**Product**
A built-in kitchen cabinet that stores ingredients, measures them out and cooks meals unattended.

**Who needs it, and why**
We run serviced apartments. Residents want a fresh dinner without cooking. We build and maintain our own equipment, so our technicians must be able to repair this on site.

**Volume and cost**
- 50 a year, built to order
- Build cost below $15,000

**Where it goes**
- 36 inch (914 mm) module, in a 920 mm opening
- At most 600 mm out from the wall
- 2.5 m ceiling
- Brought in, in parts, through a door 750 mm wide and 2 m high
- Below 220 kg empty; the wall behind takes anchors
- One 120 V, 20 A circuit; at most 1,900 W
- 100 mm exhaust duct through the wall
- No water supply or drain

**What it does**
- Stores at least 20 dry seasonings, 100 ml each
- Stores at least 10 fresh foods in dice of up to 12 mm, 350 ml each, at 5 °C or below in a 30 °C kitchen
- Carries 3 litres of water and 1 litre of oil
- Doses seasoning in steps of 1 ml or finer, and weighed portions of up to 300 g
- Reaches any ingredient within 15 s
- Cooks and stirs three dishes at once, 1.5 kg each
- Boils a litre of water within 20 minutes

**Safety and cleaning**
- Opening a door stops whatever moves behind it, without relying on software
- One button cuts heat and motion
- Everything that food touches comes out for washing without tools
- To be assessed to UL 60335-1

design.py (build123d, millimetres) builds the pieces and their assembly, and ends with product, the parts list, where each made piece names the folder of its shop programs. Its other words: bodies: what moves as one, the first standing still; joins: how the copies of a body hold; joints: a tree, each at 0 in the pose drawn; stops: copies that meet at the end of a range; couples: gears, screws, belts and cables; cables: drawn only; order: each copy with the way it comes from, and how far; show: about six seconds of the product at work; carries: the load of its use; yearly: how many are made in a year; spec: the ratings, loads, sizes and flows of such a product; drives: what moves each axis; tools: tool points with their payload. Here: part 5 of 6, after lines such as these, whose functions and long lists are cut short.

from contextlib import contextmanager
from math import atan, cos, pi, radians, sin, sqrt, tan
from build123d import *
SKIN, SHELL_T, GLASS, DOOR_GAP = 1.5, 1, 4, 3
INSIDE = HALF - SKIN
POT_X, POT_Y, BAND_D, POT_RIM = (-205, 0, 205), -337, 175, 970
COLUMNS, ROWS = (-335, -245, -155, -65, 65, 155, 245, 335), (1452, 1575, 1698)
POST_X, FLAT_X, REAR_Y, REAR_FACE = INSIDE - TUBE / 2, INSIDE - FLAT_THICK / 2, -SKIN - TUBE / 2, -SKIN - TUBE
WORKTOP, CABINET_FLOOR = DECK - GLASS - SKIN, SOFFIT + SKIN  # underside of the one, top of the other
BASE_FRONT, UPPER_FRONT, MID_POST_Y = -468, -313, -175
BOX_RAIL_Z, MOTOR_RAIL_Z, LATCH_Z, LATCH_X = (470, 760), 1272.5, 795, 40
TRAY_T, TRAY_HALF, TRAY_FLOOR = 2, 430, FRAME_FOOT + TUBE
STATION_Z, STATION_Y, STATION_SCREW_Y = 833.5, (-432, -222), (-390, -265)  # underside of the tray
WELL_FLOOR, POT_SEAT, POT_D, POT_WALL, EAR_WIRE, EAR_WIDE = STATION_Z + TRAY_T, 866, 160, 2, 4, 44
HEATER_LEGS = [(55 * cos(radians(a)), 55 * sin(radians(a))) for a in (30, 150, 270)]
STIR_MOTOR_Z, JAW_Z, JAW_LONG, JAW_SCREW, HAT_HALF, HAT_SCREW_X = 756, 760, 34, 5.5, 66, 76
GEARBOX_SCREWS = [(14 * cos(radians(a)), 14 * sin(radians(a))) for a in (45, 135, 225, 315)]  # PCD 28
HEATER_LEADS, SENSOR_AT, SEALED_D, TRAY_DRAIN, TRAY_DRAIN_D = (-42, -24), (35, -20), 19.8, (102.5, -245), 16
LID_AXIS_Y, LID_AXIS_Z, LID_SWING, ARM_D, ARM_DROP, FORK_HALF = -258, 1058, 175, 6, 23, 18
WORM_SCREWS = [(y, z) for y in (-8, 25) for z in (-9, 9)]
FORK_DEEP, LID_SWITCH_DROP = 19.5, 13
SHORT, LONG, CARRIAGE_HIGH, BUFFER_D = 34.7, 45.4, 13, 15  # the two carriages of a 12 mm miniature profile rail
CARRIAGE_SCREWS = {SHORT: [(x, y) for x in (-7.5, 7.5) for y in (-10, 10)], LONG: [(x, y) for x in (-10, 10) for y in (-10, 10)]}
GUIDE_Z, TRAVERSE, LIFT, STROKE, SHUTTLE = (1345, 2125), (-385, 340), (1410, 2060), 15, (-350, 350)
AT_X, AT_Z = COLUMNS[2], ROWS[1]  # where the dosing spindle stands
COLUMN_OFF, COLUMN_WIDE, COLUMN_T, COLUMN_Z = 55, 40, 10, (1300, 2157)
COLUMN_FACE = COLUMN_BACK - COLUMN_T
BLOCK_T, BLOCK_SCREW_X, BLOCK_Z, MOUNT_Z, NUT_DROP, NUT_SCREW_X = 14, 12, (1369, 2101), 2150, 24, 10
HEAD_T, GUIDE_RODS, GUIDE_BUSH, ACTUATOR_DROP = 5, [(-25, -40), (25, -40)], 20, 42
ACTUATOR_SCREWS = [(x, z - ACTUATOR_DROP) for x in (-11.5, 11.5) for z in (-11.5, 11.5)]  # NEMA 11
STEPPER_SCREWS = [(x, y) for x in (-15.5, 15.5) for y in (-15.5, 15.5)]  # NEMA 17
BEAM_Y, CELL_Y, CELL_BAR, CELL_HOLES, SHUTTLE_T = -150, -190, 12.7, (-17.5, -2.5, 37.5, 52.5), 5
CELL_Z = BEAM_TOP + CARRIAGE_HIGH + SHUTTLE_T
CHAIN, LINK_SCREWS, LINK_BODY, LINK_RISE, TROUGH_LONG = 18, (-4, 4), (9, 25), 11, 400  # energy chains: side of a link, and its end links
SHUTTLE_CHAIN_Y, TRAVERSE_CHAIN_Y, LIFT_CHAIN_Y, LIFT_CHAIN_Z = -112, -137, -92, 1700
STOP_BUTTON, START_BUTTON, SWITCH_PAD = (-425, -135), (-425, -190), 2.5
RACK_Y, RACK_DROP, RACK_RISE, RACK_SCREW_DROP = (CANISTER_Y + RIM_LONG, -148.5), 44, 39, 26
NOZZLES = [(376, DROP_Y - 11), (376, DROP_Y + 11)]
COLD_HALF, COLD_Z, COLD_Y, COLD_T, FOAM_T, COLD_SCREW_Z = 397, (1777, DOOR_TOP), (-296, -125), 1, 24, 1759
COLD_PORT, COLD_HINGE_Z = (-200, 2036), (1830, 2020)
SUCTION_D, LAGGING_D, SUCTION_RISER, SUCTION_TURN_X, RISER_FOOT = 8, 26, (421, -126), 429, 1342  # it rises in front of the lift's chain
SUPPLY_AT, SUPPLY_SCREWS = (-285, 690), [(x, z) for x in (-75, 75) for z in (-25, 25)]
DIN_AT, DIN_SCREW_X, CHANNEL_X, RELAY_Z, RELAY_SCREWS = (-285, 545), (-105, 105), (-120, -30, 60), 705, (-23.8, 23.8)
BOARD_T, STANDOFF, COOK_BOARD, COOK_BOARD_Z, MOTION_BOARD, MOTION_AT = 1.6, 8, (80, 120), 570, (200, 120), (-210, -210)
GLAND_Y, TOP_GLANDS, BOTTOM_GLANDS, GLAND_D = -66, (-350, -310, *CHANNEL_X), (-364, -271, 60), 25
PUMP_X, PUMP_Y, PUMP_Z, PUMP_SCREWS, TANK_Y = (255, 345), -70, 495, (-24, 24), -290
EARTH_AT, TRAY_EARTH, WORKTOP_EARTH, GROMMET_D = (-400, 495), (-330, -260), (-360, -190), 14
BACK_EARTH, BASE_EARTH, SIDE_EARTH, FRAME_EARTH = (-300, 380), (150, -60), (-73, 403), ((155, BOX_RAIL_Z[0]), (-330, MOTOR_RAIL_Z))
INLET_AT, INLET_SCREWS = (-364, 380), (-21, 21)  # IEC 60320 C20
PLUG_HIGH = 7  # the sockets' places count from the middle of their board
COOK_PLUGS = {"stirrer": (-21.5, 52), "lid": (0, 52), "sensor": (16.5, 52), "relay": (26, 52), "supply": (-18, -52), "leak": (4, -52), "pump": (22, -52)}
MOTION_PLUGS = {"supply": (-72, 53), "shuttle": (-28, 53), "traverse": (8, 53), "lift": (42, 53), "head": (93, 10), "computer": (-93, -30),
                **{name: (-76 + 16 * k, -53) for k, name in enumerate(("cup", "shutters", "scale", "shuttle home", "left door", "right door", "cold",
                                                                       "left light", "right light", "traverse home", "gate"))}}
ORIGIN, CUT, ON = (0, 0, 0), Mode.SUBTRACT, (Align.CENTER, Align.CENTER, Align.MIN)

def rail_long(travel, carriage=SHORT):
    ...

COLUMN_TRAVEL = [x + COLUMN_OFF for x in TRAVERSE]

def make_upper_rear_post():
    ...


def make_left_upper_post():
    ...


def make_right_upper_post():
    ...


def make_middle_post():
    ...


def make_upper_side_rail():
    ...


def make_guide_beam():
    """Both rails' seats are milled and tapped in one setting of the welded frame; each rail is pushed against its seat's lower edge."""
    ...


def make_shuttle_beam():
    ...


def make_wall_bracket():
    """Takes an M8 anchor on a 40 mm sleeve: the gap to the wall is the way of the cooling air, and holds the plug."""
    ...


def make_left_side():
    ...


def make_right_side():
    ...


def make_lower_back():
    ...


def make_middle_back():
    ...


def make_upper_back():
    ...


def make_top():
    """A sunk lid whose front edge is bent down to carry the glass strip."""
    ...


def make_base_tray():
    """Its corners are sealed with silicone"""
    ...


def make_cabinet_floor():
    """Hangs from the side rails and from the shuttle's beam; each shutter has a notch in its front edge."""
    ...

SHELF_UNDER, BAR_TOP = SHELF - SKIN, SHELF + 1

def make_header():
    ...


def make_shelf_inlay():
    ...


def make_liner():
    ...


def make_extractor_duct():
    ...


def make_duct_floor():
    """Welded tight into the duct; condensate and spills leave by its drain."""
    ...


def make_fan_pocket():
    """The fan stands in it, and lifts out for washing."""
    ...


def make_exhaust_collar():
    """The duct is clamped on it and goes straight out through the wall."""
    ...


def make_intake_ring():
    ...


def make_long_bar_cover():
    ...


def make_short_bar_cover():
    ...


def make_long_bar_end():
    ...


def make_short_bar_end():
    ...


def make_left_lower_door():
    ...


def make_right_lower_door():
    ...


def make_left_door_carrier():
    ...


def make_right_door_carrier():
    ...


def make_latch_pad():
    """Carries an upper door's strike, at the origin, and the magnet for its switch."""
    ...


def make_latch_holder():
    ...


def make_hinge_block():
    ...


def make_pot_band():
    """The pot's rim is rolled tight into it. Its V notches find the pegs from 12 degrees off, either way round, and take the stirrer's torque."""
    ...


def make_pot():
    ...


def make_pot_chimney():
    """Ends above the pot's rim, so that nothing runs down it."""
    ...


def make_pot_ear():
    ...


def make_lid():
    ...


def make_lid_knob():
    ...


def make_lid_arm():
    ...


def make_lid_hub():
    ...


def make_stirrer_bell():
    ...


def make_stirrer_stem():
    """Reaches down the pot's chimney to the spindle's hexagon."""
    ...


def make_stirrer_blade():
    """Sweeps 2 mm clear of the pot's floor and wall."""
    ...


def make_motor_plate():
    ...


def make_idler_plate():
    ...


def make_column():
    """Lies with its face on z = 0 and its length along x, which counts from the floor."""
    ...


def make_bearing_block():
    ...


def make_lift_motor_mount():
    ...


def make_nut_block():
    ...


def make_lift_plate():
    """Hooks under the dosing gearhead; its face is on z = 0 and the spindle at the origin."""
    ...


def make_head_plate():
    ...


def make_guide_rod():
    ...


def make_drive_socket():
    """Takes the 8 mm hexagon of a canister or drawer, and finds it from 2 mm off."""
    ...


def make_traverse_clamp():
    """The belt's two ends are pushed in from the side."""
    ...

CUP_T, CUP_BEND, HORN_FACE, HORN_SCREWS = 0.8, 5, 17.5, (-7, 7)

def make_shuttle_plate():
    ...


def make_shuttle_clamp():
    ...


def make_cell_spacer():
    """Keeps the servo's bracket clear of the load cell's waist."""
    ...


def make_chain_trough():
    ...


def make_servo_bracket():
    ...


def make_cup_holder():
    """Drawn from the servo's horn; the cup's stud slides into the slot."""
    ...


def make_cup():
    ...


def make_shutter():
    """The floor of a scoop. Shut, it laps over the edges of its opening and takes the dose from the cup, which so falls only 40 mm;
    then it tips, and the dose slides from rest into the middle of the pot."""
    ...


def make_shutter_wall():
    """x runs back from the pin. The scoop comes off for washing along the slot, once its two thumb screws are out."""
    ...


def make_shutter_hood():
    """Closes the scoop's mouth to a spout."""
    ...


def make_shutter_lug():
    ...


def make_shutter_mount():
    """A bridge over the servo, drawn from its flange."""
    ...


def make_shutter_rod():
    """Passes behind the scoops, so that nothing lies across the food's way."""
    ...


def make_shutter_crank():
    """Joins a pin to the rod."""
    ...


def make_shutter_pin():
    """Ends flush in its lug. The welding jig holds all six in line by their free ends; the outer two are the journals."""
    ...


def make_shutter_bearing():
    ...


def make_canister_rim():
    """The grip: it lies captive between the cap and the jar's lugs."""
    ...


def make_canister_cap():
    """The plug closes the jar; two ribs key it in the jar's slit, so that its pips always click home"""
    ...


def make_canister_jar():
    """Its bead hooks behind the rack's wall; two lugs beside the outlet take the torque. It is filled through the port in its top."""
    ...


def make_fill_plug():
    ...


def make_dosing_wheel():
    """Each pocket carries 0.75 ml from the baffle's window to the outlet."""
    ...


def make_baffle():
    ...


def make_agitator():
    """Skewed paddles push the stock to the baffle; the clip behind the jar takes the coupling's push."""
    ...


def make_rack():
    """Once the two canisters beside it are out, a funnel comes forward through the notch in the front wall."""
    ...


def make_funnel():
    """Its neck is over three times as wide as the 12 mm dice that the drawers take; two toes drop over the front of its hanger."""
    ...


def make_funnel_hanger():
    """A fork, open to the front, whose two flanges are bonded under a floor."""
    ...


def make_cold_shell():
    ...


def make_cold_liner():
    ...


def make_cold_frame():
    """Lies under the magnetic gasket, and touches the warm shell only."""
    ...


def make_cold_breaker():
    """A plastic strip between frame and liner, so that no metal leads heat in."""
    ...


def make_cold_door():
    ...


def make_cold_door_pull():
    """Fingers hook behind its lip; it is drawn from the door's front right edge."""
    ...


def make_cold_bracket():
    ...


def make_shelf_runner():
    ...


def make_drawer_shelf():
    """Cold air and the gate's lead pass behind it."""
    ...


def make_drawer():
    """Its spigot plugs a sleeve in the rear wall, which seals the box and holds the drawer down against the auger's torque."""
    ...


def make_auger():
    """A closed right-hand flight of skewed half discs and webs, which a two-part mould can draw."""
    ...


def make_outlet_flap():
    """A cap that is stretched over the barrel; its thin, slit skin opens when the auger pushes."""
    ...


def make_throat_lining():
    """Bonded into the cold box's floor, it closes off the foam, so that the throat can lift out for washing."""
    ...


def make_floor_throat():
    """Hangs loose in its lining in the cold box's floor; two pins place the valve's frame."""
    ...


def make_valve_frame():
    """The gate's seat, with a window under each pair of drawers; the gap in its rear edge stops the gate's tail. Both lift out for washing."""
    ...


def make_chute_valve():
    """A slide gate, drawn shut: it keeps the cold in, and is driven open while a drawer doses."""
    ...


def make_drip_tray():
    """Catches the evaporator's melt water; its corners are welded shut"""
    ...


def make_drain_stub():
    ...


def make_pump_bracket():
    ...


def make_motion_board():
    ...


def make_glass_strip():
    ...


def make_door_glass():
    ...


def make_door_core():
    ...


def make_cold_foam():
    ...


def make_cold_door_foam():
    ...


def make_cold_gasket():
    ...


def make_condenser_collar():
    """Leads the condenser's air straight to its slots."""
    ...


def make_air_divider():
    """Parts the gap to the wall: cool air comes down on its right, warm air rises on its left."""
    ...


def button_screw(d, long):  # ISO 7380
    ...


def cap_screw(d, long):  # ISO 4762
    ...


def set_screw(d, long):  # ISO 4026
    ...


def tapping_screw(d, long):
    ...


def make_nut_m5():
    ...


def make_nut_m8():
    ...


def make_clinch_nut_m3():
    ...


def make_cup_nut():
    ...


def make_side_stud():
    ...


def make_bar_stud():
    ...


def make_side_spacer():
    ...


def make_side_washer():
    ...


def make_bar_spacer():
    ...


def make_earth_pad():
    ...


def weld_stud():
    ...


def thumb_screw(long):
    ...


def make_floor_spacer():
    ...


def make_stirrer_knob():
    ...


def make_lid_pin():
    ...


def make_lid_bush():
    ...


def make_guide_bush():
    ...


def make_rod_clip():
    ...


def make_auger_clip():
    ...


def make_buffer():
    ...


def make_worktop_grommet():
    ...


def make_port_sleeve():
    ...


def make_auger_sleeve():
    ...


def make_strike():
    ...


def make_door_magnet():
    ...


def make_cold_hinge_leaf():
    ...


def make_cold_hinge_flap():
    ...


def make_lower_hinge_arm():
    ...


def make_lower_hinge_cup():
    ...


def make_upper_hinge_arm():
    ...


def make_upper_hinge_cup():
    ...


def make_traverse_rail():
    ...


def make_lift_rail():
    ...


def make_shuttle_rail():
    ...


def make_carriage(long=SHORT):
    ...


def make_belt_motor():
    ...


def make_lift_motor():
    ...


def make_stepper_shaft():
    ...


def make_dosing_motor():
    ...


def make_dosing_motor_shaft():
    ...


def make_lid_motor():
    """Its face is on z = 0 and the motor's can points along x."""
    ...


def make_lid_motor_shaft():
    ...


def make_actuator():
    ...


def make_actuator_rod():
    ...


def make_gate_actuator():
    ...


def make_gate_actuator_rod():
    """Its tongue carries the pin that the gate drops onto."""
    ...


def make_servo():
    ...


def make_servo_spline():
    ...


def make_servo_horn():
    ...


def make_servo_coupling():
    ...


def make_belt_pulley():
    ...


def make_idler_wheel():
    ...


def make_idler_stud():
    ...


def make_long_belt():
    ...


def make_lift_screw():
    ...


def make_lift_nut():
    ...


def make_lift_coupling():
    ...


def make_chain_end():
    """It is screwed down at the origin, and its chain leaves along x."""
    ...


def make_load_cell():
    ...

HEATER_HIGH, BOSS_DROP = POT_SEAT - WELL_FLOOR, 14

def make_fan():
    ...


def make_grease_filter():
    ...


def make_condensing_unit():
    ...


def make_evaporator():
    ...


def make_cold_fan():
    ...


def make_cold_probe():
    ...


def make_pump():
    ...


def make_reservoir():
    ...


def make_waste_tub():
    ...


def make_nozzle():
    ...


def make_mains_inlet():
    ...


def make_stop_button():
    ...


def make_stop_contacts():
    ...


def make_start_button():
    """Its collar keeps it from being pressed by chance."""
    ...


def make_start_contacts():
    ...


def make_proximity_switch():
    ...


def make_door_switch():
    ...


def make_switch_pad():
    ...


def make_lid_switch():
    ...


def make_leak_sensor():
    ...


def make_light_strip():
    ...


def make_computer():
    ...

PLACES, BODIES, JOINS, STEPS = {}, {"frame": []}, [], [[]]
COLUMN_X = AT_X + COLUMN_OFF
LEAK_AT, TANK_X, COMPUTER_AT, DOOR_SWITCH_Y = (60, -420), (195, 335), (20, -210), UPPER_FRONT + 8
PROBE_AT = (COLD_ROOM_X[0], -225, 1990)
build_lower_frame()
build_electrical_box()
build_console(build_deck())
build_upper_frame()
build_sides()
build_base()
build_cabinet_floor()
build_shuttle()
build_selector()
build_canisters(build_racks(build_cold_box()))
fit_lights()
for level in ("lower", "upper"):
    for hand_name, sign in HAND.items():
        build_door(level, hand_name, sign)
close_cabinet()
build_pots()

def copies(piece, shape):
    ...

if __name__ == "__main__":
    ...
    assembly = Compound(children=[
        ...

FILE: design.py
        *copies("Header", make_header()),  # Header
        *copies("Liner", make_liner()),  # Liner
        *copies("Fan pocket", make_fan_pocket()),  # Fan pocket
        *copies("Extractor duct", make_extractor_duct()),  # Extractor duct
        *copies("Duct floor", make_duct_floor()),  # Duct floor
        *copies("Drain stub", make_drain_stub()),  # Drain stub
        *copies("Exhaust collar", make_exhaust_collar()),  # Exhaust collar
        *copies("Worktop grommet", make_worktop_grommet()),  # Worktop grommet
        *copies("Fan", make_fan()),  # Fan
        *copies("Shelf inlay", make_shelf_inlay()),  # Shelf inlay
        *copies("Intake ring", make_intake_ring()),  # Intake ring
        *copies("Stop button", make_stop_button()),  # Stop button
        *copies("Stop contacts", make_stop_contacts()),  # Stop contacts
        *copies("Start button", make_start_button()),  # Start button
        *copies("Start contacts", make_start_contacts()),  # Start contacts
        *copies("Grease filter", make_grease_filter()),  # Grease filter
        *copies("Lid bush", make_lid_bush()),  # Lid bush
        *copies("Lid hub", make_lid_hub()),  # Lid hub
        *copies("Lid arm", make_lid_arm()),  # Lid arm
        *copies("Lid motor", make_lid_motor()),  # Lid motor
        *copies("Lid motor shaft", make_lid_motor_shaft()),  # Lid motor shaft
        *copies("Set screw M4x5", set_screw(4, 5)),  # Set screw M4x5
        *copies("Lid pin", make_lid_pin()),  # Lid pin
        *copies("Lid switch", make_lid_switch()),  # Lid switch
        *copies("Long bar cover", make_long_bar_cover()),  # Long bar cover
        *copies("Bar stud", make_bar_stud()),  # Bar stud
        *copies("Bar spacer", make_bar_spacer()),  # Bar spacer
        *copies("Nut M5", make_nut_m5()),  # Nut M5
        *copies("Short bar cover", make_short_bar_cover()),  # Short bar cover
        *copies("Long bar end", make_long_bar_end()),  # Long bar end
        *copies("Short bar end", make_short_bar_end()),  # Short bar end
        *copies("Tapping screw 3.5x9.5", tapping_screw(3.5, 9.5)),  # Tapping screw 3.5x9.5
        *copies("Upper rear post", make_upper_rear_post()),  # Upper rear post
        *copies("Guide beam", make_guide_beam()),  # Guide beam
        *copies("Upper side rail", make_upper_side_rail()),  # Upper side rail
        *copies("Left upper post", make_left_upper_post()),  # Left upper post
        *copies("Right upper post", make_right_upper_post()),  # Right upper post
        *copies("Shuttle beam", make_shuttle_beam()),  # Shuttle beam
        *copies("Middle post", make_middle_post()),  # Middle post
        *copies("Wall bracket", make_wall_bracket()),  # Wall bracket
        *copies("Cap screw M8x60", cap_screw(8, 60)),  # Cap screw M8x60
        *copies("Nut M8", make_nut_m8()),  # Nut M8
        *copies("Left side", make_left_side()),  # Left side
        *copies("Side stud", make_side_stud()),  # Side stud
        *copies("Side spacer", make_side_spacer()),  # Side spacer
        *copies("Earth pad", make_earth_pad()),  # Earth pad
        *copies("Side washer", make_side_washer()),  # Side washer
        *copies("Right side", make_right_side()),  # Right side
        *copies("Base tray", make_base_tray()),  # Base tray
        *copies("Condensing unit", make_condensing_unit()),  # Condensing unit
        *copies("Cap screw M8x16", cap_screw(8, 16)),  # Cap screw M8x16
        *copies("Pump bracket", make_pump_bracket()),  # Pump bracket
        *copies("Clinch nut M3", make_clinch_nut_m3()),  # Clinch nut M3
        *copies("Pump", make_pump()),  # Pump
        *copies("Leak sensor", make_leak_sensor()),  # Leak sensor
        *copies("Reservoir", make_reservoir()),  # Reservoir
        *copies("Waste tub", make_waste_tub()),  # Waste tub
        *copies("Cabinet floor", make_cabinet_floor()),  # Cabinet floor
        *copies("Floor spacer", make_floor_spacer()),  # Floor spacer
        *copies("Screw M4x16", button_screw(4, 16)),  # Screw M4x16
        *copies("Shutter rod", make_shutter_rod()),  # Shutter rod
        *copies("Shutter pin", make_shutter_pin()),  # Shutter pin
        *copies("Shutter crank", make_shutter_crank()),  # Shutter crank
        *copies("Shutter lug", make_shutter_lug()),  # Shutter lug
        *copies("Servo coupling", make_servo_coupling()),  # Servo coupling
        *copies("Shutter bearing", make_shutter_bearing()),  # Shutter bearing
        *copies("Shutter mount", make_shutter_mount()),  # Shutter mount
        *copies("Servo", make_servo()),  # Servo
        *copies("Servo spline", make_servo_spline()),  # Servo spline
        *copies("Shutter", make_shutter()),  # Shutter
        *copies("Shutter wall", make_shutter_wall()),  # Shutter wall
        *copies("Shutter hood", make_shutter_hood()),  # Shutter hood
        *copies("Shutter screw", thumb_screw(5)),  # Shutter screw
        *copies("Door switch", make_door_switch()),  # Door switch
        *copies("Latch holder", make_latch_holder()),  # Latch holder
        *copies("Chain trough", make_chain_trough()),  # Chain trough
        *copies("Chain end", make_chain_end()),  # Chain end
        *copies("Shuttle rail", make_shuttle_rail()),  # Shuttle rail
        *copies("Shuttle carriage", make_carriage()),  # Shuttle carriage
        *copies("Cap screw M3x10", cap_screw(3, 10)),  # Cap screw M3x10
        *copies("Buffer", make_buffer()),  # Buffer
        *copies("Shuttle plate", make_shuttle_plate()),  # Shuttle plate
        *copies("Load cell", make_load_cell()),  # Load cell
        *copies("Cell spacer", make_cell_spacer()),  # Cell spacer
        *copies("Servo bracket", make_servo_bracket()),  # Servo bracket
        *copies("Servo horn", make_servo_horn()),  # Servo horn
        *copies("Cup holder", make_cup_holder()),  # Cup holder
        *copies("Shuttle clamp", make_shuttle_clamp()),  # Shuttle clamp
        *copies("Screw M3x16", button_screw(3, 16)),  # Screw M3x16
        *copies("Motor plate", make_motor_plate()),  # Motor plate
        *copies("Belt motor", make_belt_motor()),  # Belt motor
        *copies("Belt motor shaft", make_stepper_shaft()),  # Belt motor shaft
        *copies("Belt pulley", make_belt_pulley()),  # Belt pulley
        *copies("Set screw M3x5", set_screw(3, 5)),  # Set screw M3x5
        *copies("Idler plate", make_idler_plate()),  # Idler plate
        *copies("Idler stud", make_idler_stud()),  # Idler stud
        *copies("Idler wheel", make_idler_wheel()),  # Idler wheel
        *copies("Long belt", make_long_belt()),  # Long belt
        *copies("Proximity switch", make_proximity_switch()),  # Proximity switch
        *copies("Cup", make_cup()),  # Cup
        *copies("Cup stud", weld_stud()),  # Cup stud
        *copies("Cup nut", make_cup_nut()),  # Cup nut
        *copies("Traverse rail", make_traverse_rail()),  # Traverse rail
        *copies("Traverse carriage", make_carriage(LONG)),  # Traverse carriage
        *copies("Column", make_column()),  # Column
        *copies("Traverse clamp", make_traverse_clamp()),  # Traverse clamp
        *copies("Tapping screw 3.5x19", tapping_screw(3.5, 19)),  # Tapping screw 3.5x19
        *copies("Lift rail", make_lift_rail()),  # Lift rail
        *copies("Lift carriage", make_carriage()),  # Lift carriage
        *copies("Lift plate", make_lift_plate()),  # Lift plate
        *copies("Guide bush", make_guide_bush()),  # Guide bush
        *copies("Actuator", make_actuator()),  # Actuator
        *copies("Actuator rod", make_actuator_rod()),  # Actuator rod
        *copies("Cap screw M2.5x10", cap_screw(2.5, 10)),  # Cap screw M2.5x10
        *copies("Nut block", make_nut_block()),  # Nut block
        *copies("Head plate", make_head_plate()),  # Head plate
        *copies("Guide rod", make_guide_rod()),  # Guide rod
        *copies("Dosing motor", make_dosing_motor()),  # Dosing motor
        *copies("Dosing motor shaft", make_dosing_motor_shaft()),  # Dosing motor shaft
        *copies("Screw M3x10", button_screw(3, 10)),  # Screw M3x10
        *copies("Drive socket", make_drive_socket()),  # Drive socket
        *copies("Rod clip", make_rod_clip()),  # Rod clip
        *copies("Bearing block", make_bearing_block()),  # Bearing block
        *copies("Lift screw", make_lift_screw()),  # Lift screw
        *copies("Lift nut", make_lift_nut()),  # Lift nut
        *copies("Lift coupling", make_lift_coupling()),  # Lift coupling
        *copies("Lift motor mount", make_lift_motor_mount()),  # Lift motor mount
        *copies("Lift motor", make_lift_motor()),  # Lift motor
        *copies("Lift motor shaft", make_stepper_shaft()),  # Lift motor shaft
        *copies("Screw M3x14", button_screw(3, 14)),  # Screw M3x14
        *copies("Switch pad", make_switch_pad()),  # Switch pad
        *copies("Cold bracket", make_cold_bracket()),  # Cold bracket
        *copies("Cold shell", make_cold_shell()),  # Cold shell
        *copies("Cold foam", make_cold_foam()),  # Cold foam
        *copies("Cold liner", make_cold_liner()),  # Cold liner
        *copies("Shelf runner", make_shelf_runner()),  # Shelf runner
        *copies("Gate stud", weld_stud()),  # Gate stud
        *copies("Evaporator", make_evaporator()),  # Evaporator
        *copies("Cold fan", make_cold_fan()),  # Cold fan
        *copies("Cold probe", make_cold_probe()),  # Cold probe
        *copies("Drip tray", make_drip_tray()),  # Drip tray
        *copies("Cold frame", make_cold_frame()),  # Cold frame
        *copies("Cold breaker", make_cold_breaker()),  # Cold breaker
        *copies("Port sleeve", make_port_sleeve()),  # Port sleeve
        *copies("Auger sleeve", make_auger_sleeve()),  # Auger sleeve
        *copies("Motion board", make_motion_board()),  # Motion board
        *copies("Computer", make_computer()),  # Computer
        *copies("Funnel hanger", make_funnel_hanger()),  # Funnel hanger
        *copies("Throat lining", make_throat_lining()),  # Throat lining
        *copies("Floor throat", make_floor_throat()),  # Floor throat
        *copies("Gate actuator", make_gate_actuator()),  # Gate actuator
        *copies("Gate actuator rod", make_gate_actuator_rod()),  # Gate actuator rod
        *copies("Valve frame", make_valve_frame()),  # Valve frame
        *copies("Chute valve", make_chute_valve()),  # Chute valve
        *copies("Drawer shelf", make_drawer_shelf()),  # Drawer shelf
        *copies("Drawer", make_drawer()),  # Drawer
        *copies("Auger", make_auger()),  # Auger
        *copies("Auger clip", make_auger_clip()),  # Auger clip
        *copies("Outlet flap", make_outlet_flap()),  # Outlet flap
        *copies("Cold door", make_cold_door()),  # Cold door
        *copies("Cold door pull", make_cold_door_pull()),  # Cold door pull
        *copies("Cold door foam", make_cold_door_foam()),  # Cold door foam
        *copies("Cold gasket", make_cold_gasket()),  # Cold gasket
        *copies("Cold hinge leaf", make_cold_hinge_leaf()),  # Cold hinge leaf
        *copies("Cold hinge flap", make_cold_hinge_flap()),  # Cold hinge flap
        *copies("Rack", make_rack()),  # Rack
        *copies("Nozzle", make_nozzle()),  # Nozzle
        *copies("Funnel", make_funnel()),  # Funnel

        *copies("Canister jar", make_canister_jar()),  # Canister jar
        *copies("Agitator", make_agitator()),  # Agitator
        *copies("Baffle", make_baffle()),  # Baffle
        *copies("Dosing wheel", make_dosing_wheel()),  # Dosing wheel
        *copies("Canister rim", make_canister_rim()),  # Canister rim
        *copies("Canister cap", make_canister_cap()),  # Canister cap
        *copies("Fill plug", make_fill_plug()),  # Fill plug
        *copies("Light strip", make_light_strip()),  # Light strip
        *copies("Left lower door", make_left_lower_door()),  # Left lower door
        *copies("Door core", make_door_core()),  # Door core
        *copies("Strike", make_strike()),  # Strike
        *copies("Hinge block", make_hinge_block()),  # Hinge block
        *copies("Lower hinge arm", make_lower_hinge_arm()),  # Lower hinge arm
        *copies("Lower hinge cup", make_lower_hinge_cup()),  # Lower hinge cup
        *copies("Right lower door", make_right_lower_door()),  # Right lower door
        *copies("Left door carrier", make_left_door_carrier()),  # Left door carrier
        *copies("Latch pad", make_latch_pad()),  # Latch pad
        *copies("Door magnet", make_door_magnet()),  # Door magnet
        *copies("Door glass", make_door_glass()),  # Door glass
        *copies("Upper hinge arm", make_upper_hinge_arm()),  # Upper hinge arm
        *copies("Upper hinge cup", make_upper_hinge_cup()),  # Upper hinge cup
        *copies("Right door carrier", make_right_door_carrier()),  # Right door carrier
        *copies("Top", make_top()),  # Top
        *copies("Black screw M4x12", button_screw(4, 12)),  # Black screw M4x12
        *copies("Glass strip", make_glass_strip()),  # Glass strip
        *copies("Lower back", make_lower_back()),  # Lower back
        *copies("Condenser collar", make_condenser_collar()),  # Condenser collar
        *copies("Mains inlet", make_mains_inlet()),  # Mains inlet
        *copies("Middle back", make_middle_back()),  # Middle back
        *copies("Upper back", make_upper_back()),  # Upper back
        *copies("Air divider", make_air_divider()),  # Air divider
        *copies("Pot band", make_pot_band()),  # Pot band
        *copies("Pot ear", make_pot_ear()),  # Pot ear
        *copies("Pot", make_pot()),  # Pot
        *copies("Pot chimney", make_pot_chimney()),  # Pot chimney
        *copies("Stirrer bell", make_stirrer_bell()),  # Stirrer bell
        *copies("Stirrer stem", make_stirrer_stem()),  # Stirrer stem
        *copies("Stirrer blade", make_stirrer_blade()),  # Stirrer blade
        *copies("Stirrer knob", make_stirrer_knob()),  # Stirrer knob
        *copies("Lid", make_lid()),  # Lid
        *copies("Lid knob", make_lid_knob()),  # Lid knob
        *copies("Lid screw", thumb_screw(8)),  # Lid screw
    ])

# ---------------------------------------------------------------- the product
STEEL, GALVANISED, STAINLESS, SHEET_ALU, BAR_ALU = "mild steel S235", "galvanised steel DX51D", "stainless steel 304", "aluminium 5052-H32", "aluminium 6061-T6"
MADE = {
    (STEEL, "black paint"): ["Lower rear post", "Upper rear post", "Left lower post", "Right lower post", "Left upper post", "Right upper post",
                             "Middle post", "Lower side rail", "Upper side rail",
                             "Rear rail", "Mounting rail", "Joint rail", "Guide beam", "Front rail", "Latch rail", "Shuttle beam", "Foot plate", "Wall bracket"],
    (GALVANISED, "zinc steel"): ["Lower back", "Middle back", "Upper back", "Base tray", "Electrical box", "Box cover", "Pump bracket", "Cold bracket", "Motor bracket"],
    (STAINLESS, "brushed stainless steel"): ["Left side", "Right side", "Left lower door", "Right lower door", "Worktop", "Deck rib", "Deck border", "Cabinet floor",
                                             "Header", "Shelf", "Extractor duct", "Duct floor", "Fan pocket", "Exhaust collar", "Station tray", "Tray drain", "Pot peg",
                                             "Lid fork", "Lid hub", "Stirrer spindle", "Stirrer bell", "Stirrer stem", "Stirrer blade", "Motor plate", "Idler plate",
                                             "Guide rod", "Drive socket", "Servo bracket", "Cell spacer", "Cup holder", "Shutter", "Shutter wall", "Shutter hood",
                                             "Shutter lug", "Shutter rod", "Shutter pin", "Shutter crank", "Baffle", "Cold liner", "Shelf runner", "Drawer shelf",
                                             "Valve frame", "Drip tray", "Drain stub"],
    (STAINLESS, "polished stainless steel"): ["Liner", "Long bar cover", "Short bar cover", "Lid", "Lid knob", "Lid arm", "Cup"],
    (STAINLESS, "gold"): ["Pot band", "Pot ear"],
    (STAINLESS, "#4a4a4c paint"): ["Shelf inlay"],
    ("stainless steel 430", "stainless steel"): ["Cold frame"],
    (SHEET_ALU, "black paint"): ["Top", "Left door carrier", "Right door carrier"],
    (SHEET_ALU, "aluminium"): ["Hinge block", "Shuttle plate", "Chain trough", "Funnel hanger", "Cold shell", "Cold door", "Cold door pull", "Pot", "Pot chimney"],
    (SHEET_ALU, "gold"): ["Rack"],
    (BAR_ALU, "gold"): ["Canister rim"],
    (BAR_ALU, "black anodised aluminium"): ["Intake ring"],
    (BAR_ALU, "aluminium"): ["Spindle housing", "Column", "Bearing block", "Lift motor mount", "Nut block", "Lift plate", "Head plate"],
    ("PA12", "black plastic"): ["Long bar end", "Short bar end", "Traverse clamp", "Shuttle clamp", "Shutter mount", "Latch pad", "Latch holder"],
    ("acetal (POM)", "white plastic"): ["Shutter bearing", "Dosing wheel", "Agitator", "Auger", "Chute valve"],
    ("ABS", "white plastic"): ["Cold breaker", "Floor throat", "Throat lining"],
    ("PP", "#3a3a3e plastic"): ["Canister cap"],
    ("PP", "#75664a plastic"): ["Funnel"],
    ("copolyester", "clear"): ["Canister jar", "Drawer"],
    ("silicone", "light grey rubber"): ["Outlet flap", "Fill plug"],
    ("FR4", "green plastic"): ["Cook board", "Motion board"],
}


def bought(name, finish, grams=None, **more):
    return {"bought": name, "finish": finish, **({"grams": grams} if grams else {}), **more}


def thread(d, start, end, male=False, pitch=None):
    return {"male": male, "d": d, "pitch": pitch or {2.5: 0.45, 3: 0.5, 4: 0.7, 5: 0.8, 10: 1.5}[d], "from": start, "to": end}


def tapped(d, places, z):
    return [thread(d, (x, y, z[0]), (x, y, z[1])) for x, y in places]


def stud(d, z, pitch=None):
    return [thread(d, (0, 0, z[0]), (0, 0, z[1]), True, pitch)]


def unit(name, **parts):
    """The parts of one bought unit: piece=(finish, grams[, threads])."""
    return {piece.replace("_", " "): bought(name, *part[:2], **({"threads": part[2]} if part[2:] else {})) for piece, part in parts.items()}


def rail_unit(piece, travel, carriage=SHORT):
    kind, load, grams = ("standard", 2.84, 34) if carriage == SHORT else ("long", 3.72, 54)
    name = f"stainless profile rail and carriage miniature 12, {kind}, {rail_long(travel, carriage)} long, {load} kN"
    return {f"{piece} rail": bought(name, "steel", round(0.65 * rail_long(travel, carriage))),
            f"{piece} carriage": bought(name, "steel", grams, threads=tapped(3, CARRIAGE_SCREWS[carriage], (CARRIAGE_HIGH, CARRIAGE_HIGH - 3.5)))}


# Every screw of a drive or a moving body, and every set screw, is fitted with medium threadlocker.
STANDARDS = {"Screw": "ISO7380", "Black screw": "ISO7380", "Cap screw": "ISO4762", "Set screw": "ISO4026", "Tapping screw": "TAPPING"}
BOUGHT = {
    **{piece: bought(f"{STANDARDS[kind]} {size}", "blackened steel" if kind == "Black screw" else "stainless steel")
       for piece in PLACES for kind, _, size in [piece.rpartition(" ")] if kind in STANDARDS},
    "Nut M4": bought("ISO4032 M4", "stainless steel"),
    "Nut M5": bought("serrated flange nut M5, stainless, DIN 6923", "stainless steel", 2.1, threads=tapped(5, [(0, 0)], (0, 5))),
    "Nut M8": bought("ISO7040 M8", "zinc steel"),
    "Clinch nut M3": bought("CLINCH M3", "zinc steel"),
    "Clinch nut M4": bought("CLINCH M4", "stainless steel"),
    "Rivet nut": bought("countersunk rivet nut M4, grip to 3.5, steel", "zinc steel", 1.1, material="steel", threads=tapped(4, [(0, 0)], (-4.2, -8.7))),
    "Joint sleeve": bought("crush sleeve 13 x 8.5, 25 long, steel", "steel", 15, material=STEEL),
    "Foot nut": bought("ISO4035 M10", "zinc steel"),
    "Cup nut": bought("DIN466 M4", "stainless steel"),
    "Standoff": bought("STANDOFF M3x8", "zinc steel"),
    "Lid pin": bought("ISO2338 8x20", "stainless steel"),
    "Rod clip": bought("DIN6799 5", "stainless steel"),
    "Auger clip": bought("DIN6799 8", "stainless steel"),
    "Bearing outer ring": bought("BEARING 608", "stainless steel"),
    "Bearing inner ring": bought("BEARING 608", "stainless steel"),
    "Side stud": bought("bonding stud M5 x 25 on a 23 mm plate, stainless", "stainless steel", 7, material=STAINLESS, threads=stud(5, (2, 25))),
    "Bar stud": bought("weld stud M5 x 45, ISO 13918 PT, stainless", "stainless steel", 5.8, material=STAINLESS, threads=stud(5, (2, 45))),
    "Side spacer": bought("spacer sleeve 14 x 5.3, 11.8 long, aluminium", "aluminium", 4.2, material=BAR_ALU),
    "Side washer": bought("large washer M5, 15 x 1.2, DIN 9021, stainless", "stainless steel", 1.5, material=STAINLESS),
    "Shim": bought("ISO7089 M4", "stainless steel"),
    "Floor spacer": bought("spacer ring 10 x 4.3, 3.5 long, aluminium", "aluminium", 0.6, material=BAR_ALU),
    "Bar spacer": bought("spacer sleeve 10 x 5.3, 34 long, aluminium", "aluminium", 5.2, material=BAR_ALU),
    "Earth washer": bought("serrated lock washer M4, DIN 6798", "zinc steel", 0.15, material="spring steel"),
    "Earth lug": bought("ring lug M4 for a 2.5 mm2 earth wire", "tin", 0.9, material="copper"),
    **dict.fromkeys(("Cup stud", "Gate stud"), bought("weld stud M4 x 12, ISO 13918 PT, stainless", "stainless steel", 1.1, material=STAINLESS, threads=stud(4, (1.4, 12)))),
    "Earth stud": bought("weld stud M4 x 12, ISO 13918 PT, stainless, masked in coating", "stainless steel", 1.1, material=STAINLESS, threads=stud(4, (1.4, 12))),
    "Earth pad": bought("spot-weld stud M4 x 12 on a 23 mm plate, stainless", "stainless steel", 3.7, material=STAINLESS, threads=stud(4, (1.4, 12))),
    "Shutter screw": bought("knurled thumb screw M3 x 5, stainless", "stainless steel", 3.9, material=STAINLESS, threads=stud(3, (0, -5))),
    "Stirrer knob": bought("heat-resistant phenolic knob 18 x 22 with stainless stud M4 x 6", "black plastic", 6, material="bakelite", threads=stud(4, (0, -6))),
    "Lid screw": bought("knurled thumb screw M3 x 8, stainless", "stainless steel", 4, material=STAINLESS, threads=stud(3, (0, -8))),
    "Lid bush": bought("dry-running flange bearing for an 8 mm shaft, seat 10, 5.5 long", "dark grey plastic", 0.35, material="filled PA6"),
    "Guide bush": bought("oil-filled bronze flange bearing for a 6 mm shaft, seat 8, 20 long", "bronze", 3.4, material="sintered bronze"),
    "Shaft seal": bought("rotary shaft seal 10 x 22 x 7, type A, FKM", "brown rubber", 2.5, material="rubber FKM"),
    "Buffer": bought("rubber buffer 15 x 9 with stud M4", "black rubber", 3, material="rubber NR", threads=stud(4, (0, -6))),
    "Grommet": bought("open cable grommet, silicone, hole 25, bore 19", "black rubber", 2.2, material="silicone", flexible=True),
    "Worktop grommet": bought("sleeve grommet, silicone, hole 14, bore 10, 6 long", "black rubber", 1, material="silicone", flexible=True),
    "Port sleeve": bought("sleeve grommet, silicone, hole 14, bore 10, 26 long", "black rubber", 2.9, material="silicone", flexible=True),
    "Auger sleeve": bought("sleeve grommet, food-grade silicone, hole 23, bore 17, 26 long", "light grey rubber", 6.7, material="silicone", flexible=True),
    "Well curb": bought("silicone edge trim for a 5.5 mm panel, 250 C, joined to a ring of 181", "black rubber", 13, material="silicone", flexible=True),
    "Condenser collar": bought("closed-cell foam strip 10 x 84, cut to size", "dark grey rubber", 25, material="foam"),
    "Air divider": bought("closed-cell foam strip 12 x 40, self-adhesive, 2200 long", "dark grey rubber", 35, material="foam"),
    "Levelling foot": bought("levelling foot M10, base 40", "zinc steel", 75, threads=stud(10, (18, 52))),
    "Push latch": bought("magnetic push latch 10 x 40", "grey plastic", 6, material="ABS"),
    "Strike": bought("steel strike plate 15 x 1.5", "zinc steel", 2, material="steel"),
    "Door magnet": bought("MAGNET 10x4", "nickel-plated steel"),
    "Hinge plate": bought("cross mounting plate for a clip-on cup hinge, screws 32 apart", "nickel-plated steel", 16, material="steel"),
    **unit("concealed clip-on cup hinge 35 mm, full overlay, free, 105 deg", Lower_hinge_arm=("nickel-plated steel", 32), Lower_hinge_cup=("nickel-plated steel", 19)),
    **unit("concealed clip-on cup hinge 35 mm, half overlay, free, 105 deg", Upper_hinge_arm=("nickel-plated steel", 32), Upper_hinge_cup=("nickel-plated steel", 19)),
    **unit("stainless butt hinge 50 x 30, stops at 90 deg", Cold_hinge_leaf=("stainless steel", 12), Cold_hinge_flap=("stainless steel", 8)),
    "Deck": bought("black glass-ceramic 4 mm, cut to size", "#0b0b0c gloss paint", 1570, material="glass"),
    "Fascia": bought("black toughened glass 4 mm, cut to size", "#0b0b0c gloss paint", 715, material="glass"),
    "Glass strip": bought("black toughened glass 4 mm, 910 x 175", "#0b0b0c gloss paint", 1590, material="glass"),
    "Door glass": bought("smoked toughened glass 4 mm, cut to size", "#101010 glass", 3650, material="glass"),
    "Door core": bought("aluminium honeycomb panel 12 mm, cut to size", "aluminium", 1100, material="aluminium"),
    "Cold foam": bought("rigid polyurethane foam core 24 mm, cut to size", "#e6d9a8 plastic", 480, material="foam"),
    "Cold door foam": bought("rigid polyurethane foam board 15 mm, faced with white PVC, cut to size", "white plastic", 160, material="foam"),
    "Cold gasket": bought("magnetic refrigerator gasket, welded to size", "light grey rubber", 160, material="rubber"),
    **rail_unit("Traverse", TRAVERSE, LONG), **rail_unit("Lift", LIFT), **rail_unit("Shuttle", SHUTTLE),
    **unit("NEMA stepper motor 17, 42 x 48, 24 V 1.7 A, 0.55 N m, with encoder",
           Belt_motor=("black steel", 390, tapped(3, STEPPER_SCREWS, (0, -4.5))), Belt_motor_shaft=("steel", 7)),
    **unit("NEMA stepper motor 17, 42 x 40, 24 V 1.7 A, 0.42 N m, with power-off brake and encoder",
           Lift_motor=("black steel", 480, tapped(3, STEPPER_SCREWS, (0, -4.5))), Lift_motor_shaft=("steel", 7)),
    **unit("planetary gear motor 36 mm, 24 V 1.2 A, 60 rpm, 3 N m, 9 N m for moments, encoder",
           Stirrer_motor=("steel", 440, tapped(3, GEARBOX_SCREWS, (0, -7))), Stirrer_motor_shaft=("steel", 13)),
    **unit("right-angle planetary gear motor 36 mm, 24 V 1.2 A, 51:1, 110 rpm, 1.5 N m, encoder",
           Dosing_motor=("steel", 560, tapped(3, GEARBOX_SCREWS, (0, -7))), Dosing_motor_shaft=("steel", 12)),
    **unit("worm gear motor 46 x 32, 24 V 0.2 A, 6 rpm, 1.5 N m, Hall encoder",
           Lid_motor=("zinc steel", 160, tapped(3, WORM_SCREWS, (0, -5))), Lid_motor_shaft=("steel", 6)),
    **unit("captive stepper linear actuator 28 mm, 24 V 0.5 A, 50 N, stroke 15, with end switches",
           Actuator=("black steel", 115, tapped(2.5, [(x, z + ACTUATOR_DROP) for x, z in ACTUATOR_SCREWS], (0, -3.5))),
           Actuator_rod=("steel", 7, tapped(3, [(0, 0)], (COLUMN_T + 1, COLUMN_T - 5)))),
    **unit("miniature linear actuator, 5 V 0.6 A, 22 N, stroke 50, servo input, splash-proof", Gate_actuator=("black plastic", 32), Gate_actuator_rod=("aluminium", 8)),
    **unit("servo motor, standard size, metal gears, 5 V 2 A, 2 N m, 270 deg", Servo=("black plastic", 58), Servo_spline=("brass", 2.5, tapped(3, [(0, 0)], (15.4, 9)))),
    **unit("stainless lead screw Tr10 x 4 with turned ends and flanged nut", Lift_screw=("stainless steel", 380), Lift_nut=("brass", 25)),
    **unit("idler pulley GT2, 20 teeth, 10 mm belt, ball bearings, on a stud M5", Idler_stud=("steel", 9, stud(5, (0, -10))), Idler_wheel=("aluminium", 6)),
    "Belt pulley": bought("timing pulley GT2, 20 teeth, 10 mm belt, bore 5", "aluminium", 7, material=BAR_ALU, threads=[thread(3, (2.5, 0, 3.5), (8, 0, 3.5))]),
    "Jaw coupling": bought("jaw coupling 8 to 8, 25 x 34, 5 N m, with set screws", "aluminium", 36, material=BAR_ALU,
                           threads=[thread(4, (0, -4, JAW_SCREW), (0, -12.5, JAW_SCREW)), thread(4, (4, 0, JAW_LONG - JAW_SCREW), (12.5, 0, JAW_LONG - JAW_SCREW))]),
    "Long belt": bought("timing belt round-tooth 2 mm, 10 wide, 1676 long", "black rubber", 21, material="rubber", flexible=True),
    "Chain end": bought("end link of a micro energy chain, 15 x 15 inside", "black plastic", 3, material="PA6-GF30"),
    "Lift coupling": bought("clamp coupling 5 to 8, 19 x 25", "aluminium", 16, material=BAR_ALU),
    "Servo coupling": bought("clamp coupling, 25-tooth spline to 6", "aluminium", 5, material=BAR_ALU),
    "Servo horn": bought("aluminium servo disc, 25-tooth spline", "aluminium", 4, material=BAR_ALU, threads=tapped(3, [(x, 0) for x in HORN_SCREWS], (HORN_FACE, HORN_FACE - 5))),
    "Load cell": bought("load cell 5 kg, 80 x 12.7 x 12.7, 5 V", "aluminium", 28, material=BAR_ALU, threads=tapped(4, [(x, 0) for x in CELL_HOLES], (0, CELL_BAR))),
    "Heater": bought("heating plate 120 V 500 W with thermostat, thermal fuse and potted terminals", "aluminium", 410, material="aluminium", threads=tapped(4, HEATER_LEGS, (0, 10))),
    **unit("spring-loaded pot thermistor 100 k, 250 C, sealed, 3 mm of travel", Pot_sensor=("black plastic", 12), Pot_sensor_head=("stainless steel", 4)),
    "Fan": bought("sealed fan 92 x 25, 24 V 4 W, IP68, with a plug", "black plastic", 85, material="PBT-GF30"),
    "Grease filter": bought("stainless mesh grease filter 48 x 8", "dark grey steel", 15),
    "Condensing unit": bought("condensing unit R600a, 120 V 140 W, with finger-guarded fan, washable filter and drip dish", "black paint", 10500),
    "Evaporator": bought("roll-bond evaporator plate 500 x 100 with capillary", "aluminium", 300, material="aluminium"),
    "Cold fan": bought("radial blower 40 x 10, 24 V 1 W, with finger guard", "black plastic", 14),
    "Cold probe": bought("thermistor probe 10 k for a refrigeration thermostat, sealed", "white plastic", 3),
    "Pump": bought("peristaltic pump 24 V 5 W, 100 ml a minute", "white plastic", 110),
    "Reservoir": bought("food-grade canister 4 l", "white plastic", 900, material="HDPE"),
    "Waste tub": bought("open tub 3.4 l", "grey plastic", 230, material="PP"),
    "Nozzle": bought("push-in nozzle 4 mm, thread M5, stainless", "stainless steel", 7, material=STAINLESS, threads=stud(5, (0, -14))),
    "Power supply": bought("enclosed power supply 120 V to 24 V, 200 W", "aluminium", 660, threads=tapped(4, SUPPLY_SCREWS, (0, 5))),
    "Heater relay": bought("solid-state relay 25 A, 24 V input", "black plastic", 103),
    "DIN rail": bought("DIN rail 35 x 7.5, 230 long", "zinc steel", 80, material="steel"),
    "Breaker": bought("ground-fault circuit breaker 120 V 20 A", "white plastic", 210),
    "Contactor": bought("contactor 25 A, four poles, coil 24 V 3 W, suppressed", "light grey plastic", 200),
    "Cooling controller": bought("refrigeration thermostat 120 V 8 A with defrost timer", "dark grey plastic", 230),
    "Terminal block": bought("terminal block 20 A for neutral and earth", "#3f8f4a plastic", 110),
    "Mains inlet": bought("IEC C20 inlet 120 V 20 A with insulating boot", "black plastic", 22, threads=tapped(3, [(x, 0) for x in INLET_SCREWS], (0, 6))),
    "Stop button": bought("emergency stop head 22 mm, mushroom 40", "red plastic", 35, threads=stud(22, (0, 14), 1.5)),
    "Stop contacts": bought("stop switch block, two break contacts, 24 V 3 A", "black plastic", 40, threads=[thread(22, ORIGIN, (0, 0, 14), pitch=1.5)]),
    "Start button": bought("push button head 22 mm, flush, spring return", "green plastic", 18, threads=stud(22, (0, 14), 1.5)),
    "Start contacts": bought("switch block, one make contact, 24 V 3 A", "black plastic", 40, threads=[thread(22, ORIGIN, (0, 0, 14), pitch=1.5)]),
    "Proximity switch": bought("inductive proximity switch 8 x 8, 24 V, 3 mm on all metals, senses at its head's side and end", "orange plastic", 6),
    "Switch pad": bought("adhesive mounting pad 8 x 18 x 2.5", "black plastic", 0.4, material="ABS"),
    "Door switch": bought("reed switch in a case 8 x 8 x 28, 24 V 0.5 A", "white plastic", 4),
    "Lid switch": bought("inductive limit switch 4 mm, 24 V, 1.6 mm on all metals", "stainless steel", 2),
    "Leak sensor": bought("water leak sensor 24 V", "white plastic", 14),
    "Light strip": bought("LED strip 24 V 2 W in a channel", "white plastic", 15),
    "Computer": bought("single-board computer in a case, 5 V 10 W, with Wi-Fi and RS-485", "black anodised aluminium", 190),
}
PIECES = {piece: {"folder": piece.lower().replace(" ", "_"), "material": material, "finish": finish} for (material, finish), names in MADE.items() for piece in names}
PIECES["Pot"]["inside"] = "dark grey paint"  # non-stick


def run_of(body, route, radius):
    """Points and directions of a cable that follows a route on one body and rounds its corners."""
    stops = [Vector(p) for p in route]
    ways = [(b - a).normalized() for a, b in zip(stops, stops[1:])]
    through = [(stops[0], ways[0])]
    for k, (a, b) in enumerate(zip(ways, ways[1:]), 1):
        room = [(stops[k] - stops[j]).length * (0.9 if j in (0, len(ways)) else 0.48) for j in (k - 1, k + 1)]
        lead = max(1, min(radius * tan(radians(a.get_angle(b)) / 2), *room))
        through += [(stops[k] - a * lead, a), (stops[k] + b * lead, b)]
    return [[body, [round(v, 1) for v in at], [round(v, 3) for v in way]] for at, way in through + [(stops[-1], ways[-1])]]


def cable(d, route, finish="black rubber", sheath=0, **moving):
    """It starts on the frame, and hangs in a free loop from each body to the next; a core bends with its sheath."""
    return {"d": d, "finish": finish, "through": [p for body, part in {"frame": route, **moving}.items() if part for p in run_of(body, part, 3.5 * max(d, sheath))]}


def lagged_line():
    """The suction line with the capillary inside, and the closed-cell foam sleeve that keeps its cold length from sweating."""
    line = cable(SUCTION_D, [(-270, -280, 230), (-270, -280, 370), (0, -150, 370), (424, -140, 370), (424, -140, 790), (412, -35, 845), (412, -35, 1272), (433, -66, 1280),
                             (433, -66, RISER_FOOT), (*SUCTION_RISER, RISER_FOOT), (*SUCTION_RISER, COLD_PORT[1]), (SUCTION_TURN_X, *COLD_PORT),
                             (270, *COLD_PORT), (235, -205, 2039)], "copper")
    cold = [[body, at, way] for body, at, way in line["through"] if at[0] > COLD_HALF and at[2] > RISER_FOOT]
    return [line, {"d": LAGGING_D, "finish": "dark grey rubber", "through": cold}]


def cook_plug(channel, name, y):
    """Out of a socket of a cook board, as far as y."""
    x, z = channel + COOK_PLUGS[name][0], COOK_BOARD_Z + COOK_PLUGS[name][1]
    return [(x, REAR_FACE - STANDOFF - BOARD_T - PLUG_HIGH, z), (x, y, z)]


def motion_plug(name, z=2112):
    """Up out of a socket of the motion board."""
    x, y = MOTION_AT[0] + MOTION_PLUGS[name][0], MOTION_AT[1] + MOTION_PLUGS[name][1]
    return [(x, y, COLD_Z[1] - COLD_T + STANDOFF + BOARD_T + PLUG_HIGH), (x, y, z)]


def station_cables(x, channel, neutral):
    """From one cook board and its relay, through their gland, to one pot."""
    def rise(dx, dy, plug, top):
        return cook_plug(channel, plug, GLAND_Y + dy) + [(channel + dx, GLAND_Y + dy, 750), (channel + dx, GLAND_Y + dy, top)]

    def drip_loop(at, level):
        """Hangs lower than the box's glands, and then rises into a sealed boss."""
        return [(x + at[0], -165, level), (x + at[0], -260, 772), (x + at[0], POT_Y + at[1], 772), (x + at[0], POT_Y + at[1], WELL_FLOOR - BOSS_DROP)]

    switch = LID_AXIS_Z - LID_SWITCH_DROP
    to_heater = [(channel + 3.5, -62.5, 768), (channel + 3.5, -62.5, 808)] + drip_loop(HEATER_LEADS, 808)
    return [
        cable(3, [(-318, -66, 588), (-318, -66, 606), (-170, -80, 606), (channel - 14, -80, 655), (channel - 14, -80, 728), (channel - 14, -51.5, 728)], "brown rubber"),
        cable(7, [(channel + 13, -47, 735), (channel + 13, -47, 742)] + to_heater, "white rubber"),
        cable(3, [(neutral, -55, 588), (neutral, -55, 600), (neutral, -94, 600), (channel + 13, -94, 660), (channel + 13, -94, 700), (channel + 13, -62.5, 740)] + to_heater,
              "blue rubber", sheath=7),  # the neutral core of the heater's cable
        cable(3, rise(0, -6.5, "sensor", 820) + drip_loop(SENSOR_AT, 820), "white rubber"),
        cable(5, rise(-4.5, 3, "stirrer", 800) + [(channel - 4.5, -135, 800), (x, -190, 615), (x, POT_Y, 615), (x, POT_Y, STIR_MOTOR_Z - 110.5)]),
        cable(4, rise(-4.5, -3.5, "lid", 832) + [(x - 32, -190, 832), (x - 32, -190, LID_AXIS_Z - 12.2)]),
        cable(2.5, [(x + FORK_HALF + SKIN, LID_AXIS_Y, switch), (x + 28, LID_AXIS_Y, switch), (x + 28, -205, switch), (x + 15, -197, switch - 20),
                    (x - 32, -197, switch - 20), (x - 32, -197, LID_AXIS_Z - 12.2)]),  # the lid's switch joins its motor's cable
        cable(2.5, cook_plug(channel, "relay", -58) + [(channel + 16, -44, 660), (channel + 16, -44, 675)], "red rubber"),
        cable(5, [(-326, -64, 502), (-326, -64, 484), (channel - 18, -64, 484)] + cook_plug(channel, "supply", -64)[::-1], "grey rubber"),
    ]


def pump_lines(k):
    """Lead, suction tube and delivery tube of one pump."""
    x, tank, channel, (nozzle_x, nozzle_y), barb, y = PUMP_X[k], TANK_X[k], CHANNEL_X[k], NOZZLES[k], PUMP_Z + 14, -46 - 7 * k
    return [
        cable(4, cook_plug(channel, "pump", -70) + [(56 + 8 * k, -70, 478), (56 + 8 * k, -70, 425), (x, PUMP_Y, 425), (x, PUMP_Y, PUMP_Z - 46)]),
        cable(4, [(tank, TANK_Y + 45, 85), (tank, TANK_Y + 45, barb), (x - 9, -150, barb), (x - 9, PUMP_Y - 30, barb)], "white rubber"),
        cable(4, [(x + 9, PUMP_Y - 30, barb), (x + 9, -125, barb), (x + 9, -125, 800), (385 + 8 * k, -35, 850), (385 + 8 * k, -35, 1272), (432, y, 1272),
                  (432, y, 1312), (444, y, 1340), (444, y, 1503 + 7 * k), (444, -125, 1503 + 7 * k), (428, -145, 1503 + 7 * k), (428, -215, 1503 + 7 * k),
                  (nozzle_x, nozzle_y, 1503 + 7 * k), (nozzle_x, nozzle_y, ROWS[0] - RACK_DROP + 17.5)], "white rubber"),
    ]


def down_left(y, foot, plug):
    """From a plug of the motion board, round the end of the traverse's chain, down the bay between the left posts."""
    corner = [(-422, -162, 2112)] if y > MID_POST_Y else []
    return motion_plug(plug) + corner + [(-422, y, 2112), (-447, y, 2112), (-447, y, foot)]


def to_floor(y, plug, level=1266, x=-420):
    return down_left(y, 1326, plug) + [(x, y, 1326 if x > -430 else 1312), (x, y, level)]


def earth_lead(k, *route):
    """From the terminal block, through the gland of the compressor's cable, to a lug."""
    x, y = BOTTOM_GLANDS[1] + 6.5 * cos(k * 2 * pi / 5), GLAND_Y + 6.5 * sin(k * 2 * pi / 5)
    return cable(3, [(4 * k - 222, -60, 502), (4 * k - 222, -60, 472), (x, y, 472), (x, y, 435), *route], EARTH_GREEN)


def chain_run(end, y, low, high, run):
    """Out of the fixed end link at x = end, along the trough and round the bend."""
    bend = end - run - (high - low) / 2
    return [(end - LINK_BODY[1], y, low), (bend, y, low), (bend, y, high), (end - run + 5, y, high)]


def shuttle_chain(dy=0):
    """Its standing run, and its last link on the shuttle; cables lie dy off its middle."""
    low, high, y = CABINET_FLOOR + SHELL_T + LINK_RISE, CELL_Z + LINK_RISE, SHUTTLE_CHAIN_Y + dy
    return chain_run(0, y, low, high, 200), [(-2 * LINK_BODY[1], y, high), (-LINK_BODY[1], y, high)]


def traverse_chain(dy=0):
    low, high, y = COLD_Z[1] + SHELL_T + LINK_RISE, MOUNT_Z + COLUMN_T / 2 + LINK_RISE, TRAVERSE_CHAIN_Y + dy
    return chain_run(sum(COLUMN_TRAVEL) / 2, y, low, high, 272), [(COLUMN_X - 2 * LINK_BODY[1], y, high), (COLUMN_X - LINK_BODY[1], y, high)]


def lift_chain(dx=0):
    """A standing loop beside the column; cables lie dx off its middle."""
    x, y, top, nut = COLUMN_X + COLUMN_WIDE / 2 + LINK_RISE + dx, COLUMN_FACE + COLUMN_T / 2, LIFT_CHAIN_Z + 163, AT_Z - NUT_DROP
    return ([(x, y, LIFT_CHAIN_Z + LINK_BODY[1]), (x, y, top), (x, LIFT_CHAIN_Y, top), (x, LIFT_CHAIN_Y, top - 30)],
            [(x, LIFT_CHAIN_Y, nut + 2 * LINK_BODY[1]), (x, LIFT_CHAIN_Y, nut + LINK_BODY[1])])


def shuttle_lead(d, plug, dy, *tail):
    """Behind the shuttle's beam, and through its chain."""
    (first, *run), last = shuttle_chain(dy)
    y = 2 * dy - 70
    return cable(d, to_floor(y, plug, 1260, -435.3) + [(45 - 3 * dy, y, 1260), (45 - 3 * dy, *first[1:]), *run], shuttle=[last[0], (10 - 2 * dy, *last[0][1:]), *tail])


def selector_lead(d, plug, dy, *tail):
    """Over the cold box, and through the traverse's chain."""
    (first, *run), last = traverse_chain(dy)
    way_in = motion_plug(plug, 2118) + [(85 + 2 * dy, -200 - 3 * dy, 2118), (85 + 2 * dy, *first[1:])]
    return cable(d, way_in + run, traverse=[last[0], (tail[0][0], *last[0][1:]), *tail])


def head_lead(dx, *tail, **beyond):
    """Behind the column the head's cable parts into two, thin enough for the bend of the lift's chain."""
    run, (last, _) = lift_chain(dx)
    x, y = run[0][:2]
    return cable(4.5, [], traverse=[HEAD_FORK, (*HEAD_FORK[:2], 1655 - dx), (x, y, 1655 - dx), *run[1:]],
                 lift=[last, (x, LIFT_CHAIN_Y, AT_Z - 55), (x, -56, AT_Z - 55), (x, -66, AT_Z + 24 + dx), *tail], **beyond)


# Supply rails
#   120 V 20 A: inlet, ground-fault breaker; from there cooling controller and compressor (1.5 A), power supply (2 A),
#     and the contactor, then a relay for each heater (3 x 4.2 A). Earth leads run from the terminal block to studs on the box, the heaters' tray,
#     the worktop, both frames, both sides, the base tray and the back sheet that carries the inlet.
#   24 V 8.3 A: power supply; unswitched to the motion board's logic, contactor coil, lights and cold fan, through the contactor's third pole to all drives.
#   5 V: a step-down module on each cook board (0.5 A); two on the motion board, for computer and logic (3 A) and, behind the contactor,
#     the servos and the gate, which move one at a time (3 A).
# Drivers and inputs
#   Cook board, one a pot: DRV8871 for stirrer (limit 1.9 A) and lid (0.32 A), MOSFETs for the heater relay and for a pump or the extractor fan,
#     inputs for thermistor, both encoders and leak sensor; RS-485 runs in its supply cable. The lid's switch cuts the stirrer's driver directly.
#   Motion board: stepper drivers (2 A) for traverse, lift, coupling and shuttle, DRV8871 for the spindle (1.25 A), MOSFETs for lift brake and lights,
#     servo plugs for cup, shutters and gate, inputs for load cell, encoders and three home switches.
#     Its tracks only join the upper doors' switches in series; two cores of its supply cable lead their circuit down to the contactor.
#   The cooling controller reads its own probe in the cold box.
#   The stop button and the switches of all four doors lie in series with the contactor's coil. Any of them breaks it, which cuts heaters and drives
#     and lets the lift brake close; cooling stays on. The start button pulls the contactor in, and its fourth pole then holds the coil.
# Hoses, the refrigerant line with its sleeve and the three energy chains are listed among the cables, and the ties that hold them to the frames are left out
EARTH_GREEN, LIFT_LINKS = "#7fa626 rubber", lift_chain()
CHAIN_X, HEAD_FORK = LIFT_LINKS[0][0][0], (COLUMN_X + 8, -12, 1690)
PROBE_ROUTE = [(PROBE_AT[0] + 3, PROBE_AT[1], PROBE_AT[2] + 15), (PROBE_AT[0] + 3, PROBE_AT[1], 2020), (-352, -197.8, 2034.7), (-420, -197.8, 2034.7), (-420, -140, 2020),
               (-447, -97, 1980), (-447, -97, 1355), (-435.3, -97, 1316), (-435.3, -97, 1282), (-394, -35, 1282), (-394, -35, 855), (-354, -60.5, 810), (-354, -60.5, 650),
               (-255, -60.5, 606), (-255, -60.5, 588)]  # to the cooling controller
CABLES = [
    cable(9, [(INLET_AT[0], -31.5, INLET_AT[1]), (INLET_AT[0], GLAND_Y, INLET_AT[1]), (INLET_AT[0], GLAND_Y, 502)]),  # mains, three cores
    cable(3, [(-356, -56, 588), (-356, -56, 602), (-332, -56, 602), (-332, -56, 588)], "brown rubber"),  # breaker to contactor
    cable(3, [(-360, -70, 588), (-360, -70, 614), (-285, -66, 614), (-285, -66, 588)], "brown rubber"),  # to cooling controller
    cable(4, [(-372, -70, 588), (-372, -70, 623), (-183, -72, 623), (-183, -72, 655), (-183, -43.5, 655)]),  # to power supply
    cable(3, [(-374, -50, 502), (-374, -50, 490), (-222, -48, 490), (-222, -48, 502)], "blue rubber"),  # neutral
    cable(3, [(-229, -55, 588), (-229, -55, 600), (-250, -70, 600), (-250, -70, 588)], "blue rubber"),  # on to cooling controller and compressor
    cable(3, [(-205, -46, 502), (-205, -46, 474), (-345, -36, 474), (-370, -31, EARTH_AT[1]), (EARTH_AT[0] + 14, -31, EARTH_AT[1])], EARTH_GREEN),  # earth of the box
    cable(3, [(-205, -46, 588), (-205, -46, 606), (-215, -69, 620), (-305, -69, 640), (-305, -69, 805), (TRAY_EARTH[0], -200, STATION_Z - 2.5),
              (TRAY_EARTH[0], TRAY_EARTH[1] + 14, STATION_Z - 2.5)], EARTH_GREEN),  # of the heaters' tray
    cable(3, [(-213, -46, 588), (-213, -46, 603), (-223, -69, 615), (-315, -69, 632), (-315, -69, 805), (WORKTOP_EARTH[0], -140, WORKTOP - 2.5),
              (WORKTOP_EARTH[0], WORKTOP_EARTH[1] + 14, WORKTOP - 2.5)], EARTH_GREEN),  # of worktop and console
    cable(3, [(-221, -46, 588), (-221, -46, 600), (-231, -60, 612), (-346, -60.5, 690), (-346, -60.5, 810), (-374, -35, 855), (-374, -35, MOTOR_RAIL_Z - 25),
              (-366, -30, MOTOR_RAIL_Z), (FRAME_EARTH[1][0] - 14, -30, MOTOR_RAIL_Z)], EARTH_GREEN),  # of the upper frame
    earth_lead(0, (FRAME_EARTH[0][0], -30, 435), (FRAME_EARTH[0][0], -30, FRAME_EARTH[0][1] - 14)),  # of the lower frame
    earth_lead(1, (0, -45, 410), (100, BASE_EARTH[1], TRAY_FLOOR + 4.5), (BASE_EARTH[0] - 14, BASE_EARTH[1], TRAY_FLOOR + 4.5)),  # of the base tray
    earth_lead(2, (BACK_EARTH[0], -4, 425), (BACK_EARTH[0], -4, BACK_EARTH[1] + 14)),  # of the inlet's back sheet
    earth_lead(3, (-400, -90, 435), (3.3 - INSIDE, SIDE_EARTH[0], 435), (3.3 - INSIDE, SIDE_EARTH[0], SIDE_EARTH[1] + 14)),  # of the sides
    earth_lead(4, (400, -100, 435), (INSIDE - 3.3, SIDE_EARTH[0], 435), (INSIDE - 3.3, SIDE_EARTH[0], SIDE_EARTH[1] + 14)),
    cable(4, [(-183, -43.5, 720), (-183, -84, 720), (-322, -84, 640), (-322, -50, 612), (-322, -50, 588)], "red rubber"),  # 24 V to contactor
    cable(4, [(-183, -43.5, 708), (-183, -90, 708), (-328, -90, 630), (-328, -76, 608), (-328, -76, 588)]),  # 0 V to its coil terminal, where the boards' returns meet
    cable(7, [(-271, GLAND_Y, 502), (-271, GLAND_Y, 340), (-168, -280, 340), (-168, -280, 172)]),  # compressor
    cable(8, [(-334, GLAND_Y, 588), (-334, GLAND_Y, 620), (-350, GLAND_Y, 680), (-350, GLAND_Y, 810), (-385, -35, 855), (-385, -35, 1274), (-426, -108, 1274),
              (-426, -108, 1316), (-447, -108, 1355), (-447, -108, 2130), (-422, -108, 2130), (-422, -162, 2130)] + motion_plug("supply", 2130)[::-1],
          "grey rubber"),  # 24 V, bus and the upper doors' circuit, upward
    cable(5, [(*STOP_BUTTON, SHELF_UNDER - 45), (*STOP_BUTTON, 980), (-285, -100, 930), (-285, -100, 850), (-310, GLAND_Y, 810), (-310, GLAND_Y, 630), (-314, -60, 588)],
          "yellow rubber"),  # stop circuit
    cable(3, [(*START_BUTTON, SHELF_UNDER - 45), (*START_BUTTON, 1012), (START_BUTTON[0], -147, 1012), (START_BUTTON[0], -147, SHELF_UNDER - 45)],
          "yellow rubber"),  # start button, which joins the stop button's cable
